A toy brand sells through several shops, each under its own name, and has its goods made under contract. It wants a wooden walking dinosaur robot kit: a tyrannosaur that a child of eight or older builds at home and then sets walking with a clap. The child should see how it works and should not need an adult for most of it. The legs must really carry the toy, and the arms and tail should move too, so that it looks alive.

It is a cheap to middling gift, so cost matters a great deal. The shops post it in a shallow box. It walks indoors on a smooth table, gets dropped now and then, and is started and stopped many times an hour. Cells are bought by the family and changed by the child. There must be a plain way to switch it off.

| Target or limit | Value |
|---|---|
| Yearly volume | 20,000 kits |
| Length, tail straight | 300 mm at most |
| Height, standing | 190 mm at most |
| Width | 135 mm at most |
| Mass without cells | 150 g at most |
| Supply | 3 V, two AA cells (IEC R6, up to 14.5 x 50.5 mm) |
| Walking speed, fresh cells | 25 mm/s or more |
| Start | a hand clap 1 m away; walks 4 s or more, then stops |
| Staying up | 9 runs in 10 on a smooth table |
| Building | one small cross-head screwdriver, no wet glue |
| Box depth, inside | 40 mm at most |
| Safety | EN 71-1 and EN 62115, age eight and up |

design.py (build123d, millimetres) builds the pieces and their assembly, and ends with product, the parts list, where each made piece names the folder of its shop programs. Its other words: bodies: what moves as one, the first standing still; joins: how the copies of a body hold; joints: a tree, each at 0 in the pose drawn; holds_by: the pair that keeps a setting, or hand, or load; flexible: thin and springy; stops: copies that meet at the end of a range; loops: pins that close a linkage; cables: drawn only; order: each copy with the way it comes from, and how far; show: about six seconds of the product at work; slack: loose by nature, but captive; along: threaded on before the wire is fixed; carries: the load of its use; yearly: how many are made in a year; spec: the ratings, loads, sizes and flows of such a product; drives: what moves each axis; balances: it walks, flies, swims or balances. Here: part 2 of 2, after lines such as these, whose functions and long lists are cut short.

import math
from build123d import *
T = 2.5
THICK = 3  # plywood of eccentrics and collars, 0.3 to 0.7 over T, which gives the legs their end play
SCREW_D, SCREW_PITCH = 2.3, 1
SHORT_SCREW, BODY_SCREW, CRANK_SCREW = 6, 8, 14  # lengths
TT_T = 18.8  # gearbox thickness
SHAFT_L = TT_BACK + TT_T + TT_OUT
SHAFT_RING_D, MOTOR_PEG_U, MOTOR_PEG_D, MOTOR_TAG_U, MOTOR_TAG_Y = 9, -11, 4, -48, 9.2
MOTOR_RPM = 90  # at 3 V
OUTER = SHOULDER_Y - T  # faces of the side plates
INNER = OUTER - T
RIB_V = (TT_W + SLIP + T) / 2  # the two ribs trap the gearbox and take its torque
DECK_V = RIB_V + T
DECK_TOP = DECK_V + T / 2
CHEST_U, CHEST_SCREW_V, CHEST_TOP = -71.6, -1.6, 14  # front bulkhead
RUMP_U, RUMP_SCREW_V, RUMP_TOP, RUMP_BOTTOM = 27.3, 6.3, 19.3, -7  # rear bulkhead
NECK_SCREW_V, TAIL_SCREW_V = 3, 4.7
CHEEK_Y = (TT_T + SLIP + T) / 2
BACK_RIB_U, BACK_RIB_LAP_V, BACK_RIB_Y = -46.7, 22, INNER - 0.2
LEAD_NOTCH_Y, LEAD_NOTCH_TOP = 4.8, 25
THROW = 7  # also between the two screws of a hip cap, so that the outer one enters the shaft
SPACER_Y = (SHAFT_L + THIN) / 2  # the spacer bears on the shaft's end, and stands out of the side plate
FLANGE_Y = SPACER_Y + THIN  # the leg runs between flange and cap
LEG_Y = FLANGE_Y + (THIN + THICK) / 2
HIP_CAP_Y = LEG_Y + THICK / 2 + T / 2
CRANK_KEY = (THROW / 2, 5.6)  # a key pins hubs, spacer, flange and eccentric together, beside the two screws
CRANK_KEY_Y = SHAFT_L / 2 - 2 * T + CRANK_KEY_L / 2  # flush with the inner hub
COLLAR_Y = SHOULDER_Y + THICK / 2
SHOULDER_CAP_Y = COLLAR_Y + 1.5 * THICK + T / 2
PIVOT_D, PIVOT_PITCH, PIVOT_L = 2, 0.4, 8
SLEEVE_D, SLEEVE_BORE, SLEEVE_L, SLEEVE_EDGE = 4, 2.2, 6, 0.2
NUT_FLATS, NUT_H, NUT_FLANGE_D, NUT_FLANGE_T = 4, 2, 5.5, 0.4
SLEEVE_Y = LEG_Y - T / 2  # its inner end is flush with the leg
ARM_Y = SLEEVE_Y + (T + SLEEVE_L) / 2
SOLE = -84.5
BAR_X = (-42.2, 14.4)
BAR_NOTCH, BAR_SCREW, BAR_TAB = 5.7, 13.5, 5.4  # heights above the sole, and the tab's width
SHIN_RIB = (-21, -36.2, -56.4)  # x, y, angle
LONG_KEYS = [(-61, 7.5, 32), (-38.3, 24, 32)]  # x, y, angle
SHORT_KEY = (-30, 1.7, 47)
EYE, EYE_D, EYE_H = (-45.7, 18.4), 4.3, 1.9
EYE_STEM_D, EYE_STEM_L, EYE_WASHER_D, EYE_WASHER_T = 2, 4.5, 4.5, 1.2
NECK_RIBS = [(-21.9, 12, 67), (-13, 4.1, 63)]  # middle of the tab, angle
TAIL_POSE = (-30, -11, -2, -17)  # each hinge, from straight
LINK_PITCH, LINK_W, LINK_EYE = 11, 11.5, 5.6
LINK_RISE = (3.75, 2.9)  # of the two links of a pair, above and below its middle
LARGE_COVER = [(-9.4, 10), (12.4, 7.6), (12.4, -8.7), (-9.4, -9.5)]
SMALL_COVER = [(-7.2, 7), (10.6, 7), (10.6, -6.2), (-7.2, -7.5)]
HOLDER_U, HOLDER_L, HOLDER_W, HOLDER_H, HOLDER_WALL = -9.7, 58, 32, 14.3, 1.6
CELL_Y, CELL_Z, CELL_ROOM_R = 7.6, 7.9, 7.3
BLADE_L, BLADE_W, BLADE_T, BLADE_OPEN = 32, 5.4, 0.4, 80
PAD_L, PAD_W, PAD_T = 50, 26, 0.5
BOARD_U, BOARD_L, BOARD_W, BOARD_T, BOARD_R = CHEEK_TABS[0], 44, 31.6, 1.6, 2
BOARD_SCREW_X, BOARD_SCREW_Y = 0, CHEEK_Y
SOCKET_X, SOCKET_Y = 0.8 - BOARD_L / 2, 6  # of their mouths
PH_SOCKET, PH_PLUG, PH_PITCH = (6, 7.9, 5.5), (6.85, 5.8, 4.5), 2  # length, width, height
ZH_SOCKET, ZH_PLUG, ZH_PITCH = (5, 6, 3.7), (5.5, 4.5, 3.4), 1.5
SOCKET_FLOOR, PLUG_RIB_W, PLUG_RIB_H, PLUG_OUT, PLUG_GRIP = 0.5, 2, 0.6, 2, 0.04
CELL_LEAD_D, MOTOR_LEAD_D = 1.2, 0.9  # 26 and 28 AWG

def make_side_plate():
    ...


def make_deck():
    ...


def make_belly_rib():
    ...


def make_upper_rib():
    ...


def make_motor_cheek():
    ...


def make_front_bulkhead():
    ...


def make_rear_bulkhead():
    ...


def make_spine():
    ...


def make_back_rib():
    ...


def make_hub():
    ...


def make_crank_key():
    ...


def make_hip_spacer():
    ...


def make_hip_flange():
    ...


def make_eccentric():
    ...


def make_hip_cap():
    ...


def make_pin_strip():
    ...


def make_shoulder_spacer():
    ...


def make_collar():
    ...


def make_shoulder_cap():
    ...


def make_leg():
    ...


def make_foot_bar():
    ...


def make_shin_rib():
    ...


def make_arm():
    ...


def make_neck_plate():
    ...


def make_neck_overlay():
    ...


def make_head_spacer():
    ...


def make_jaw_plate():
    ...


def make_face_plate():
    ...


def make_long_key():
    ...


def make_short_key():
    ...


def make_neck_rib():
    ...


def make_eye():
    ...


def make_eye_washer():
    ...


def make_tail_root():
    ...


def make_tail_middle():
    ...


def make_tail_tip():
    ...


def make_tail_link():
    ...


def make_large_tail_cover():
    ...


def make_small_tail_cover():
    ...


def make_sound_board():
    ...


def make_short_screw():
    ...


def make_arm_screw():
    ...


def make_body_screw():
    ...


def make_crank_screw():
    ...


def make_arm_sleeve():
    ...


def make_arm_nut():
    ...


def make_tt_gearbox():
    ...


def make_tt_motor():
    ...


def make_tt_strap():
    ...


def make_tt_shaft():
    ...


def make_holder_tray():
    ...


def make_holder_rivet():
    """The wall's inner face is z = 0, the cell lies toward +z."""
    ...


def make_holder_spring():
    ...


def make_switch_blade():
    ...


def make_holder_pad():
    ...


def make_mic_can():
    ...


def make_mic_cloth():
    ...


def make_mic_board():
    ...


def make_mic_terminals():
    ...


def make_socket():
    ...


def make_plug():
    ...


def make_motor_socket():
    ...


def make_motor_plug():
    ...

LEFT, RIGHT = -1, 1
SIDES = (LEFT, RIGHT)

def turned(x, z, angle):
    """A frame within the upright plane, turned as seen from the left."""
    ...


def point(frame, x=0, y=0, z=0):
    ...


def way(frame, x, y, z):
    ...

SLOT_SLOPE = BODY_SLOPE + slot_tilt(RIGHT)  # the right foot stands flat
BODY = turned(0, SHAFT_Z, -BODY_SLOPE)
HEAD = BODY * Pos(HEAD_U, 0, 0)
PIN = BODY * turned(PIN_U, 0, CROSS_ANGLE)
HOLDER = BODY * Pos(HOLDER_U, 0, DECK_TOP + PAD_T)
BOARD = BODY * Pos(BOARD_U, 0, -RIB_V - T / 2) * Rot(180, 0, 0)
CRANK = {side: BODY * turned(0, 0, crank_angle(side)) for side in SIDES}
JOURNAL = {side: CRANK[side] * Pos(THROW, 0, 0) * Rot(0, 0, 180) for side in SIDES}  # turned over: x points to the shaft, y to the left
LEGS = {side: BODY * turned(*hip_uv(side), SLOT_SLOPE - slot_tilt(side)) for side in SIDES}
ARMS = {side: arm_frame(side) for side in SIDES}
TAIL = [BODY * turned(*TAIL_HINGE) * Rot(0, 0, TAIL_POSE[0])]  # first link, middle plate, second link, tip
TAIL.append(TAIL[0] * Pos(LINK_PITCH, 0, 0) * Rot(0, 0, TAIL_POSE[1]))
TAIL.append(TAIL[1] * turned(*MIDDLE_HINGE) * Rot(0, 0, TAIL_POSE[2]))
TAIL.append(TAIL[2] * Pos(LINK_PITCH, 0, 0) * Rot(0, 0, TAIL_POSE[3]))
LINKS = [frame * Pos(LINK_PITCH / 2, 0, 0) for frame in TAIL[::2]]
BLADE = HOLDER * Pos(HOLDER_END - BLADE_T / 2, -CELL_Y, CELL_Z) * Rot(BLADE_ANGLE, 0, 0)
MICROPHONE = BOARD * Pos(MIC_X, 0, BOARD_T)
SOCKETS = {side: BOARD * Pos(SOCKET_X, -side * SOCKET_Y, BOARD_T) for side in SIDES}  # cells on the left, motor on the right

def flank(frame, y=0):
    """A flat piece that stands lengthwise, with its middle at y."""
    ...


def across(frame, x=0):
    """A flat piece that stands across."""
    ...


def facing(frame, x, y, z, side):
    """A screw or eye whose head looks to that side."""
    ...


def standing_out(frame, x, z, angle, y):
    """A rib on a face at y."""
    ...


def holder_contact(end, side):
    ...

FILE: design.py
def swing(overhang):
    """How far a tail hinge turns until a cover, which reaches so far past it, meets the upright plate."""
    return math.degrees(math.acos(T / 2 / math.hypot(LINK_W / 2, overhang)) - math.atan2(overhang, LINK_W / 2))


if __name__ == "__main__":
    side_plate, motor_cheek, hub, crank_key = make_side_plate(), make_motor_cheek(), make_hub(), make_crank_key()
    hip_spacer, hip_flange, eccentric, hip_cap = make_hip_spacer(), make_hip_flange(), make_eccentric(), make_hip_cap()
    pin_strip, shoulder_spacer, collar, shoulder_cap = make_pin_strip(), make_shoulder_spacer(), make_collar(), make_shoulder_cap()
    leg, foot_bar, shin_rib, arm = make_leg(), make_foot_bar(), make_shin_rib(), make_arm()
    neck_overlay, head_spacer, jaw_plate, face_plate = make_neck_overlay(), make_head_spacer(), make_jaw_plate(), make_face_plate()
    long_key, neck_rib, eye, eye_washer = make_long_key(), make_neck_rib(), make_eye(), make_eye_washer()
    tail_link, large_cover, small_cover = make_tail_link(), make_large_tail_cover(), make_small_tail_cover()
    short_screw, arm_screw, body_screw, crank_screw = make_short_screw(), make_arm_screw(), make_body_screw(), make_crank_screw()
    arm_sleeve, arm_nut = make_arm_sleeve(), make_arm_nut()
    rivet, spring = make_holder_rivet(), make_holder_spring()
    assembly = Compound(children=[
        *[flank(BODY, side * (INNER + T / 2)) * side_plate for side in SIDES],  # Side plate
        BODY * Pos(0, 0, DECK_V) * make_deck(),  # Deck-1
        BODY * Pos(0, 0, RIB_V) * make_upper_rib(),  # Upper rib-1
        BODY * Pos(0, 0, -RIB_V) * make_belly_rib(),  # Belly rib-1
        *[flank(BODY, side * CHEEK_Y) * motor_cheek for side in SIDES],  # Motor cheek
        across(BODY, CHEST_U) * make_front_bulkhead(),  # Front bulkhead-1
        across(BODY, RUMP_U) * make_rear_bulkhead(),  # Rear bulkhead-1
        flank(BODY) * make_spine(),  # Spine-1
        across(BODY, BACK_RIB_U) * make_back_rib(),  # Back rib-1
        *[facing(BODY, u, side * OUTER, v, side) * body_screw for side in SIDES for u, v in ((CHEST_U, CHEST_SCREW_V), (RUMP_U, RUMP_SCREW_V))],  # Body screw
        flank(BODY, TT_T / 2) * make_tt_gearbox(),  # Gearbox-1
        flank(BODY, TT_T / 2) * make_tt_motor(),  # Motor-1
        flank(BODY, TT_T / 2) * make_tt_strap(),  # Motor strap-1
        flank(CRANK[LEFT], TT_T / 2) * make_tt_shaft(),  # Motor shaft-1
        *[flank(CRANK[side], side * (SHAFT_L / 2 - layer * T)) * hub for side in SIDES for layer in (1.5, 0.5)],  # Hub
        *[CRANK[side] * Pos(CRANK_KEY[0], side * CRANK_KEY_Y, CRANK_KEY[1]) * crank_key for side in SIDES],  # Crank key
        *[flank(CRANK[side], side * SPACER_Y) * hip_spacer for side in SIDES],  # Hip spacer
        *[flank(JOURNAL[side], -side * FLANGE_Y) * hip_flange for side in SIDES],  # Hip flange
        *[flank(JOURNAL[side], -side * LEG_Y) * eccentric for side in SIDES],  # Eccentric
        *[flank(JOURNAL[side], -side * HIP_CAP_Y) * hip_cap for side in SIDES],  # Hip cap
        *[facing(CRANK[side], x, side * (HIP_CAP_Y + T / 2), 0, side) * crank_screw for side in SIDES for x in (0, THROW)],  # Crank screw
        PIN * Rot(0, 0, 90) * pin_strip,  # Pin strip-1
        PIN * Rot(0, 90, 0) * Rot(0, 0, -90) * pin_strip,  # Pin strip-2
        *[flank(PIN, side * (OUTER + T / 2)) * shoulder_spacer for side in SIDES],  # Shoulder spacer
        *[flank(PIN, side * (COLLAR_Y + layer * THICK)) * collar for side in SIDES for layer in (0, 1)],  # Collar
        *[flank(PIN, side * SHOULDER_CAP_Y) * shoulder_cap for side in SIDES],  # Shoulder cap
        *[flank(LEGS[side], side * LEG_Y) * leg for side in SIDES],  # Leg
        *[LEGS[side] * Pos(x, side * (LEG_Y + T / 2), SOLE) * Rot(0, 0, 90 * side) * Rot(90, 0, 0) * foot_bar for side in SIDES for x in BAR_X],  # Foot bar
        *[standing_out(LEGS[side], *SHIN_RIB, side * (LEG_Y + T / 2)) * shin_rib for side in SIDES],  # Shin rib
        *[flank(ARMS[side], side * ARM_Y) * arm for side in SIDES],  # Arm
        *[facing(LEGS[side], x, side * (LEG_Y - T / 2), SOLE + BAR_SCREW, -side) * short_screw for side in SIDES for x in BAR_X],  # Foot screw
        *[facing(ARMS[side], 0, side * (SLEEVE_Y + SLEEVE_L), 0, side) * arm_screw for side in SIDES],  # Arm screw
        *[facing(ARMS[side], 0, side * SLEEVE_Y, 0, side) * arm_sleeve for side in SIDES],  # Arm sleeve
        *[facing(ARMS[side], 0, side * SLEEVE_Y, 0, -side) * arm_nut for side in SIDES],  # Arm nut
        flank(HEAD) * make_neck_plate(),  # Neck plate-1
        HEAD * Pos(T, 0, NECK_SCREW_V) * Rot(0, 90, 0) * short_screw,  # Root screw-1
        *[flank(HEAD, side * T) * neck_overlay for side in SIDES],  # Neck overlay
        *[flank(HEAD, side * 2 * T) * head_spacer for side in SIDES],  # Head spacer
        *[flank(HEAD, side * 3 * T) * jaw_plate for side in SIDES],  # Jaw plate
        *[flank(HEAD, side * 4 * T) * face_plate for side in SIDES],  # Face plate
        *[HEAD * turned(*key) * long_key for key in LONG_KEYS],  # Long key
        HEAD * turned(*SHORT_KEY) * make_short_key(),  # Short key-1
        *[standing_out(HEAD, *rib, side * 1.5 * T) * neck_rib for side in SIDES for rib in NECK_RIBS],  # Neck rib
        *[facing(HEAD, EYE[0], side * 3.5 * T, EYE[1], side) * eye for side in SIDES],  # Eye
        *[facing(HEAD, EYE[0], side * (2.5 * T - EYE_WASHER_T / 2), EYE[1], side) * eye_washer for side in SIDES],  # Eye washer
        flank(BODY) * make_tail_root(),  # Tail root-1
        BODY * Pos(RUMP_U - T / 2, 0, TAIL_SCREW_V) * Rot(0, -90, 0) * short_screw,  # Root screw-2
        flank(TAIL[1]) * make_tail_middle(),  # Tail middle-1
        flank(TAIL[3]) * make_tail_tip(),  # Tail tip-1
        *[frame * Pos(0, 0, level * rise) * tail_link for frame, rise in zip(LINKS, LINK_RISE) for level in (1, -1)],  # Tail link
        *[flank(LINKS[0], side * (LINK_W + T) / 2) * large_cover for side in SIDES],  # Large tail cover
        *[flank(LINKS[1], side * (LINK_W + T) / 2) * small_cover for side in SIDES],  # Small tail cover
        HOLDER * Pos(0, 0, -PAD_T) * make_holder_pad(),  # Holder pad-1
        HOLDER * make_holder_tray(),  # Holder tray-1
        *[holder_contact(end, side) * rivet for end in (-1, 1) for side in SIDES],  # Holder rivet
        *[holder_contact(side, side) * Pos(0, 0, BLADE_T + 0.1) * spring for side in SIDES],  # Holder spring
        across(BLADE) * make_switch_blade(),  # Switch blade-1
        BOARD * make_sound_board(),  # Sound board-1
        MICROPHONE * make_mic_can(),  # Microphone can-1
        MICROPHONE * make_mic_cloth(),  # Microphone cloth-1
        MICROPHONE * make_mic_board(),  # Microphone board-1
        MICROPHONE * make_mic_terminals(),  # Microphone terminals-1
        SOCKETS[LEFT] * make_socket(),  # Socket-1
        SOCKETS[LEFT] * make_plug(),  # Plug-1
        SOCKETS[RIGHT] * make_motor_socket(),  # Motor socket-1
        SOCKETS[RIGHT] * make_motor_plug(),  # Motor plug-1
        *[BOARD * Pos(BOARD_SCREW_X, -side * BOARD_SCREW_Y, BOARD_T) * body_screw for side in SIDES],  # Board screw
    ])

WOODEN = ["Side plate", "Deck", "Upper rib", "Belly rib", "Motor cheek", "Front bulkhead", "Rear bulkhead", "Spine", "Back rib", "Hub", "Crank key",
          "Hip spacer", "Pin strip", "Shoulder cap", "Leg", "Foot bar", "Shin rib", "Arm", "Neck plate", "Neck overlay", "Head spacer",
          "Jaw plate", "Face plate", "Long key", "Short key", "Neck rib", "Tail root", "Tail middle", "Tail tip", "Tail link", "Large tail cover",
          "Small tail cover"]
WAXED = ["Eccentric", "Hip flange", "Hip cap", "Collar", "Shoulder spacer"]  # all that a leg runs on comes tumbled in paraffin wax
GEAR_MOTOR = "TT gear motor 1:48, 3-6 V, 200 rpm, shaft on both sides"
CELL_HOLDER = "battery holder 2 x AA with knife switch, 58 x 32 x 14, leads, 3 V"
SAFETY_EYE = "toy safety eye 4.3 mm, ribbed stem, with push-on lock washer"
CAPSULE = "electret microphone capsule 6 x 2.7, pins, -42 dB"
SIDE_NAMES = {LEFT: "left", RIGHT: "right"}
NUMBER = {LEFT: 1, RIGHT: 2}
TAIL_BODIES = ["first tail link", "tail middle", "second tail link", "tail tip"]
TAIL_SWING = [swing(abs(cover[corner][0]) - LINK_PITCH / 2) for cover in (LARGE_COVER, SMALL_COVER) for corner in (0, 1)]
TAIL_STOPS = [("Large tail cover", "Tail root-1"), ("Large tail cover", "Tail middle-1"), ("Small tail cover", "Tail middle-1"), ("Small tail cover", "Tail tip-1")]
TAILWARD, UP = way(BODY, 1, 0, 0), way(BODY, 0, 0, 1)
FORWARD, DOWN = way(BODY, -1, 0, 0), way(BODY, 0, 0, -1)


def plywood(name, finish):
    return {"folder": name.lower().replace(" ", "_"), "material": "plywood", "finish": finish}


def tapping_screw(length):
    return {"bought": f"washer-head tapping screw {SCREW_D} x {length}, cross recess PH1", "material": "steel", "finish": "nickel",
            "threads": [{"male": True, "d": SCREW_D, "pitch": -SCREW_PITCH, "from": [0, 0, 0], "to": [0, 0, -length]}]}


def copies(name, *numbers):
    return [f"{name}-{n}" for n in numbers]


def one(name, side):
    return f"{name}-{NUMBER[side]}"


def two(name, side):
    return copies(name, 2 * NUMBER[side] - 1, 2 * NUMBER[side])


def crank_discs(side):
    """From the inside out."""
    return [*two("Hub", side), *[one(disc, side) for disc in ("Hip spacer", "Hip flange", "Eccentric")]]


def pressed(these, those):
    return [[a, b, "press"] for a in these for b in those]


def put(names, coming_from, travel=20):
    return {"put": [names] if isinstance(names, str) else names, "from": coming_from, "travel": travel}


def from_side(names, side, travel=20):
    return put(names, [0, side, 0], travel)


def lead(d, colour, *stations):
    """A lead through points of the body; each is u, y, v and its heading there."""
    return {"d": d, "finish": f"{colour} plastic", "through": [["body", point(BODY, *at), way(BODY, *heading)] for at, heading in stations]}


def plug_end(side, pole):
    (_, _, height), pitch = (PH_PLUG, PH_PITCH) if side == LEFT else (ZH_PLUG, ZH_PITCH)
    below = RIB_V + T / 2 + BOARD_T + SOCKET_FLOOR + (height - PLUG_RIB_H) / 2
    return (BOARD_U + SOCKET_X - PLUG_OUT, side * SOCKET_Y + pole * pitch / 2, -below), (1, 0, 0)


def holder_end(side):
    return HOLDER_U - HOLDER_L / 2, side * CELL_Y, DECK_TOP + PAD_T + CELL_Z


def tail_steps(k, plate, cover):
    """The upper link is hung on its pin, the next plate is hooked in, and the lower link drops on both pins."""
    rise, link = LINK_RISE[k], LINKS[k]
    return [{"put": [f"Tail link-{2 * k + 1}"], "path": [way(link, 0, 0, -rise), way(link, 25, 0, 0)]},
            {"put": [plate], "path": [way(link, 0, 0, rise), way(TAIL[2 * k + 1], 25, 0, 0)]},
            {"put": [f"Tail link-{2 * k + 2}"], "path": [way(link, 0, 0, rise), way(link, 0, 20, 0)]},
            *[put(one(cover, side), way(link, 0, side, 0), 10) for side in SIDES]]


def head_steps(side):
    jaw = f"{SIDE_NAMES[side]} jaw"
    return [{"group": jaw, "steps": [{"put": [one("Jaw plate", side)]}, from_side(one("Eye", side), side, 10), from_side(one("Eye washer", side), -side, 10)]},
            *[from_side(layer, side) for layer in (one("Neck overlay", side), one("Head spacer", side), f"@{jaw}", one("Face plate", side), two("Neck rib", side))]]


def leg_steps(side):
    """The crank is keyed together aside and pushed on the shaft as one; the leg hangs on it while the cap is screwed on."""
    crank, name = f"{SIDE_NAMES[side]} crank", f"{SIDE_NAMES[side]} leg"
    inner_hub, *discs = crank_discs(side)
    return [{"group": crank, "steps": [{"put": [inner_hub]}, *[from_side(part, side) for part in (one("Crank key", side), *discs)]]},
            from_side(f"@{crank}", side),
            from_side(one("Shoulder spacer", side), side), *[from_side(ring, side) for ring in two("Collar", side)],
            {"group": name, "steps": [{"put": [one("Leg", side)]}, from_side(two("Foot bar", side), side, 35),
                                      from_side(two("Foot screw", side), -side, 10),
                                      *[from_side(one(part, side), side, 10) for part in ("Shin rib", "Arm sleeve", "Arm", "Arm screw")],
                                      from_side(one("Arm nut", side), -side, 10)]},
            from_side(f"@{name}", side, 40),
            from_side(one("Hip cap", side), side), from_side(two("Crank screw", side), side), from_side(one("Shoulder cap", side), side)]


def stride(turns, sway, seconds):
    return {"move": {"crank": 360 * turns, **{f"tail {k + 1}": sway - TAIL_POSE[k] for k in range(4)}}, "seconds": seconds, "steady": True}


product = {
    "name": "Walking plywood tyrannosaur kit",
    "yearly": 20000,
    "pieces": {
        **{name: plywood(name, "maple") for name in WOODEN},
        **{name: plywood(name, "waxed maple") for name in WAXED},
        "Sound board": {"folder": "sound_board", "material": "FR4", "finish": "green"},
        **{name: tapping_screw(BODY_SCREW) for name in ("Body screw", "Board screw")},
        "Crank screw": tapping_screw(CRANK_SCREW),
        "Arm screw": {"bought": f"washer-head machine screw M{PIVOT_D} x {PIVOT_L} with locking patch, cross recess PH1", "material": "steel", "finish": "nickel",
                      "threads": [{"male": True, "d": PIVOT_D, "pitch": PIVOT_PITCH, "from": [0, 0, 0], "to": [0, 0, -PIVOT_L]}]},
        "Arm sleeve": {"bought": f"round spacer M{PIVOT_D} x {SLEEVE_L}, bore {SLEEVE_BORE}, outside {SLEEVE_D}, nylon", "material": "nylon",
                       "finish": "white plastic", "grams": 0.06},
        "Arm nut": {"bought": f"flange nut M{PIVOT_D}, smooth, flange {NUT_FLANGE_D}, zinc plated", "material": "steel", "finish": "zinc steel",
                    "threads": [{"male": False, "d": PIVOT_D, "pitch": PIVOT_PITCH, "from": [0, 0, 0], "to": [0, 0, NUT_H]}]},
        **{name: tapping_screw(SHORT_SCREW) for name in ("Foot screw", "Root screw")},
        "Eye": {"bought": SAFETY_EYE, "material": "abs", "finish": "yellow plastic", "grams": 0.03},
        "Eye washer": {"bought": SAFETY_EYE, "material": "nylon", "finish": "white plastic", "grams": 0.02},
        "Gearbox": {"bought": GEAR_MOTOR, "material": "abs", "finish": "yellow plastic", "grams": 11},
        "Motor": {"bought": GEAR_MOTOR, "material": "zinc steel", "finish": "zinc steel", "grams": 17},
        "Motor strap": {"bought": GEAR_MOTOR, "material": "pc", "finish": "clear", "grams": 0.4, "flexible": True},
        "Motor shaft": {"bought": GEAR_MOTOR, "material": "nylon", "finish": "white plastic", "grams": 1},
        "Holder tray": {"bought": CELL_HOLDER, "material": "abs", "finish": "black plastic", "grams": 8},
        "Holder rivet": {"bought": CELL_HOLDER, "material": "brass", "finish": "brass", "grams": 0.2},
        "Holder spring": {"bought": CELL_HOLDER, "material": "spring steel, nickel plated", "finish": "nickel", "grams": 0.3, "flexible": True},
        "Switch blade": {"bought": CELL_HOLDER, "material": "steel, nickel plated", "finish": "nickel", "grams": 0.6},
        "Holder pad": {"bought": "double-sided adhesive foam pad 50 x 26 x 0.5", "material": "foam", "finish": "black", "grams": 0.2},
        "Microphone can": {"bought": CAPSULE, "material": "aluminium", "finish": "aluminium", "grams": 0.16},
        "Microphone cloth": {"bought": CAPSULE, "material": "polyester cloth", "finish": "black", "grams": 0.001},
        "Microphone board": {"bought": CAPSULE, "material": "glass epoxy board", "finish": "green", "grams": 0.09},
        "Microphone terminals": {"bought": CAPSULE, "material": "tinned copper", "finish": "tin", "grams": 0.008},
        "Socket": {"bought": "JST PH socket S2B-PH-SM4-TB, 2 pins, 2 A", "material": "nylon", "finish": "white plastic", "grams": 0.3},
        "Plug": {"bought": "JST PH plug PHR-2, 2 pins, 2 A, crimped on its leads", "material": "nylon", "finish": "white plastic", "grams": 0.1},
        "Motor socket": {"bought": "JST ZH socket S2B-ZR-SM4A-TF, 2 pins, 1 A", "material": "nylon", "finish": "white plastic", "grams": 0.15},
        "Motor plug": {"bought": "JST ZH plug ZHR-2, 2 pins, 1 A, crimped on its leads", "material": "nylon", "finish": "white plastic", "grams": 0.05},
    },
    "bodies": {
        "body": ["Side plate-1"],
        "crank": ["Motor shaft-1", *copies("Hub", 1, 2, 3, 4), *copies("Crank screw", 1, 2, 3, 4),
                  *[one(name, side) for name in ("Crank key", "Hip spacer", "Hip flange", "Eccentric", "Hip cap") for side in SIDES]],
        **{f"{SIDE_NAMES[side]} leg": [*[one(name, side) for name in ("Leg", "Shin rib", "Arm screw", "Arm sleeve", "Arm nut")],
                                       *two("Foot bar", side), *two("Foot screw", side)] for side in SIDES},
        **{f"{SIDE_NAMES[side]} arm": [one("Arm", side)] for side in SIDES},
        "first tail link": [*copies("Tail link", 1, 2), *copies("Large tail cover", 1, 2)],
        "tail middle": ["Tail middle-1"],
        "second tail link": [*copies("Tail link", 3, 4), *copies("Small tail cover", 1, 2)],
        "tail tip": ["Tail tip-1"],
        "blade": ["Switch blade-1"],
    },

    "joins": [
        *pressed(copies("Side plate", 1, 2), ["Deck-1", "Upper rib-1", "Belly rib-1", "Front bulkhead-1", "Rear bulkhead-1", "Pin strip-1", "Pin strip-2"]),
        *pressed(copies("Motor cheek", 1, 2), ["Upper rib-1", "Belly rib-1"]),
        *pressed(["Spine-1"], ["Deck-1", "Back rib-1"]),
        *pressed(["Neck plate-1"], ["Front bulkhead-1"]),
        *pressed(["Tail root-1"], ["Rear bulkhead-1"]),
        *pressed(copies("Hub", 1, 2, 3, 4), ["Motor shaft-1"]),
        *[join for side in SIDES for join in pressed([one("Crank key", side)], crank_discs(side))],
        *pressed([*copies("Shoulder spacer", 1, 2), *copies("Collar", 1, 2, 3, 4), *copies("Shoulder cap", 1, 2)], copies("Pin strip", 1, 2)),
        *pressed(["Neck plate-1", *copies("Neck overlay", 1, 2), *copies("Head spacer", 1, 2), *copies("Jaw plate", 1, 2)], ["Long key-1", "Long key-2", "Short key-1"]),
        *pressed(copies("Face plate", 1, 2), copies("Long key", 1, 2)),
        *[join for side in SIDES for join in pressed([one("Neck overlay", side)], two("Neck rib", side))],
        *[join for side in SIDES for join in pressed([one("Leg", side)], [one("Shin rib", side), one("Arm sleeve", side), *two("Foot bar", side)])],
        *[[one("Eye", side), one(other, side), "press"] for side in SIDES for other in ("Jaw plate", "Eye washer")],  # the washer locks behind the stem's ribs
        ["Socket-1", "Plug-1", "press"], ["Motor socket-1", "Motor plug-1", "press"],  # two bumps on the plug click in
        *pressed(copies("Large tail cover", 1, 2), copies("Tail link", 1, 2)),
        *pressed(copies("Small tail cover", 1, 2), copies("Tail link", 3, 4)),
        ["Holder pad-1", "Deck-1", "glue"], ["Holder pad-1", "Holder tray-1", "glue"],  # the pad's own adhesive
        *[[f"Holder spring-{spring}", f"Holder rivet-{rivet}", "crimp"] for spring, rivet in ((1, 1), (2, 4))],  # riveted through its end turn
        ["Microphone can-1", "Microphone board-1", "crimp"], ["Microphone cloth-1", "Microphone can-1", "glue"],
        ["Microphone terminals-1", "Microphone board-1", "solder"],
        *[[part, "Sound board-1", "solder"] for part in ("Microphone terminals-1", "Socket-1", "Motor socket-1")],
    ],
    "joints": [
        {"name": "crank", "type": "hinge", "on": "body", "moves": "crank", "at": point(BODY), "axis": [0, -1, 0]},
        *[{"name": f"{SIDE_NAMES[side]} hip", "type": "hinge", "on": "crank", "moves": f"{SIDE_NAMES[side]} leg",
           "at": point(LEGS[side], y=side * LEG_Y), "axis": [0, -1, 0]} for side in SIDES],
        *[{"name": f"{SIDE_NAMES[side]} arm", "type": "hinge", "on": f"{SIDE_NAMES[side]} leg", "moves": f"{SIDE_NAMES[side]} arm",
           "at": point(ARMS[side], y=side * ARM_Y), "axis": [0, -1, 0]} for side in SIDES],
        *[{"name": f"tail {k + 1}", "type": "hinge", "on": ["body", *TAIL_BODIES][k], "moves": TAIL_BODIES[k], "at": point(TAIL[k]), "axis": way(TAIL[k], 0, 0, 1),
           "range": [round(end * TAIL_SWING[k] - TAIL_POSE[k], 1) for end in (-1, 1)], "slack": True} for k in range(4)],
        {"name": "switch", "type": "hinge", "on": "body", "moves": "blade", "at": point(BLADE), "axis": TAILWARD, "range": [0, BLADE_OPEN],
         "holds_by": ["Holder rivet-3", "Switch blade-1"]},
    ],
    "loops": [
        *[{"between": [f"{SIDE_NAMES[side]} leg", "body"], "type": "slot", "at": point(PIN, y=side * LEG_Y), "axis": [0, -1, 0],
           "along": way(LEGS[side] * turned(0, 0, -SLOT_SLOPE), 1, 0, 0)} for side in SIDES],
        *[{"between": [f"{SIDE_NAMES[side]} arm", "body"], "type": "slot", "at": point(PIN, y=side * ARM_Y), "axis": [0, -1, 0],
           "along": way(ARMS[side], 0, 0, 1)} for side in SIDES],
    ],
    "stops": [
        *[{"joint": f"tail {k + 1}", "at": round(end * TAIL_SWING[k] - TAIL_POSE[k], 1), "between": [one(cover, end), plate]}
          for k, (cover, plate) in enumerate(TAIL_STOPS) for end in (-1, 1)],
        {"joint": "switch", "at": 0, "between": ["Switch blade-1", "Holder rivet-4"]},
    ],
    # At 3 V the gear motor runs free at 90 rpm and stalls at 0.04 N m; its rating is a quarter of its stall torque at 6 V.
    "drives": [{"joint": "crank", "by": ["Gearbox-1", "Motor shaft-1"], "rated": 0.02, "peak": 0.04, "speed": 6 * MOTOR_RPM}],
    "balances": True,
    "carries": [{"on": ["Holder tray-1"], "newtons": 0.47}],  # two alkaline cells
    # One rail: 3 V from two AA cells in series through the blade and resettable fuse F1 (holds 0.75 A); 0.2 A walking, 0.5 A stalled.
    # Holder: red and black lead, which come soldered to it, along the spine and down the chest to socket J1 (PH, 2 A) of the sound board.
    # Motor: red and black lead through the belly rib to socket J2 (ZH, 1 A), switched by MOSFET Q3 (5.7 A), with diode and capacitor across it.
    # Microphone: soldered to the board, input of amplifier U2 and timer U1. Stop: lifting the blade cuts the rail.
    "cables": [
        lead(CELL_LEAD_D, "black", (holder_end(LEFT), (-0.4, 0.4, 0.8)), ((-39.8, -1, 28.7), (-0.1, 1, 0.1)), ((-41.8, 3.8, 26.7), (-0.6, 0.5, -0.7)),
             ((BACK_RIB_U, LEAD_NOTCH_Y, 23.8), (-1, 0, -0.15)), ((-54, 3.5, 24.6), (-1, -0.1, -0.2)), ((-61.5, 3.8, 20.5), (-1, 0.1, -1)),
             ((-63.3, 4.9, DECK_V), (-0.1, 0, -1)), ((-67.6, -2, 6), (-0.2, -0.8, -0.7)), ((-68.2, -9, -4), (0, -0.2, -1)), ((-68.4, -10, -RIB_V), (0, 0, -1)),
             ((-68.6, -10, -21.5), (0.2, 0, -1)), ((-62, -10, -26), (1, 0, 0)), ((-49, -8, -20.5), (1, 0.1, 0.5)), plug_end(LEFT, -1)),
        lead(CELL_LEAD_D, "red", (holder_end(RIGHT), (-1, -0.4, -0.5)), ((BACK_RIB_U, LEAD_NOTCH_Y, 21), (-1, 0, -0.1)), ((-56.5, 6.5, 20.3), (-1, 0.2, -0.1)),
             ((-61.8, 8, DECK_V), (-0.2, 0.1, -1)), ((-67.8, 9.5, 4), (-0.2, 0, -1)), ((-68.4, 10, -RIB_V), (0, 0, -1)),
             ((-68.6, 9, -21), (0.2, -0.2, -1)), ((-61, 4, -26), (1, -0.6, 0)), ((-49, -3.5, -20.5), (1, -0.4, 0.4)), plug_end(LEFT, 1)),
        lead(MOTOR_LEAD_D, "black", ((MOTOR_TAG_U, MOTOR_TAG_Y, 0), (-0.5, 0.3, -1)), ((-52, 10.5, -RIB_V), (0.15, 0, -1)),
             ((-45, 8.3, -18.6), (1, -0.2, 0)), plug_end(RIGHT, 1)),
        lead(MOTOR_LEAD_D, "red", ((MOTOR_TAG_U, -MOTOR_TAG_Y, 0), (-1, 0, -0.4)), ((-54.6, -3, -6), (-0.2, 1, -0.2)), ((-54.4, 7, -RIB_V), (0.1, 0.1, -1)),
             ((-47, 5.5, -18.6), (1, -0.1, 0)), plug_end(RIGHT, -1)),
    ],
    "order": [
        {"group": "board", "steps": [{"put": ["Sound board-1"]}, put(["Socket-1", "Motor socket-1"], DOWN),
                                     put([f"Microphone {part}-1" for part in ("can", "cloth", "board", "terminals")], DOWN)]},
        {"group": "motor box", "steps": [
            {"put": ["Gearbox-1", "Motor-1", "Motor strap-1", "Motor shaft-1"]}, *[from_side(one("Motor cheek", side), side) for side in SIDES],
            put("Upper rib-1", UP), put("Belly rib-1", DOWN), put("@board", DOWN), put(copies("Board screw", 1, 2), DOWN),
            put("Motor plug-1", FORWARD, 10)]},
        {"group": "back", "steps": [  # the holder's plug goes through the loose deck, and the back rib's notch over its leads
            {"put": ["Deck-1"]}, put("Spine-1", UP), put("Holder pad-1", UP),
            put(["Holder tray-1", *copies("Holder rivet", 1, 2, 3, 4), *copies("Holder spring", 1, 2), "Switch blade-1"], UP, 30), put("Back rib-1", UP)]},
        {"group": "neck", "steps": [{"put": ["Front bulkhead-1"]}, put("Neck plate-1", FORWARD), put("Root screw-1", TAILWARD),
                                    from_side(["Long key-1", "Long key-2", "Short key-1"], LEFT, 25), *head_steps(LEFT), *head_steps(RIGHT)]},
        {"group": "rump", "steps": [{"put": ["Rear bulkhead-1"]}, put("Tail root-1", TAILWARD), put("Root screw-2", FORWARD)]},
        {"group": "pin", "steps": [{"put": ["Pin strip-1"]}, from_side("Pin strip-2", RIGHT, 65)]},
        {"put": ["Side plate-2"]},
        *[from_side(name, LEFT, 60) for name in ("@motor box", "@pin", "@back")],
        put("Plug-1", FORWARD, 10),  # chest and flank are still open: the holder's leads are laid over the pin and into the belly rib's notch
        *[from_side(name, LEFT, 60) for name in ("@neck", "@rump", "Side plate-1")],
        *[from_side(two("Body screw", side), side) for side in SIDES],
        *leg_steps(RIGHT), *leg_steps(LEFT),
        *tail_steps(0, "Tail middle-1", "Large tail cover"), *tail_steps(1, "Tail tip-1", "Small tail cover"),
    ],
    "show": [
        {"move": {"switch": 60}, "seconds": 0.4}, {"move": {"switch": 0}, "seconds": 0.4},
        stride(1, 8, 0.8), stride(2, -10, 0.8), stride(3, 10, 0.8), stride(4, -10, 0.8), stride(5, 10, 0.8),
        {"move": {"crank": 360 * 6, **{f"tail {k + 1}": 0 for k in range(4)}}, "seconds": 0.8, "steady": True},
    ],
    "spec": {"grams": 125, "volts": 3},
}
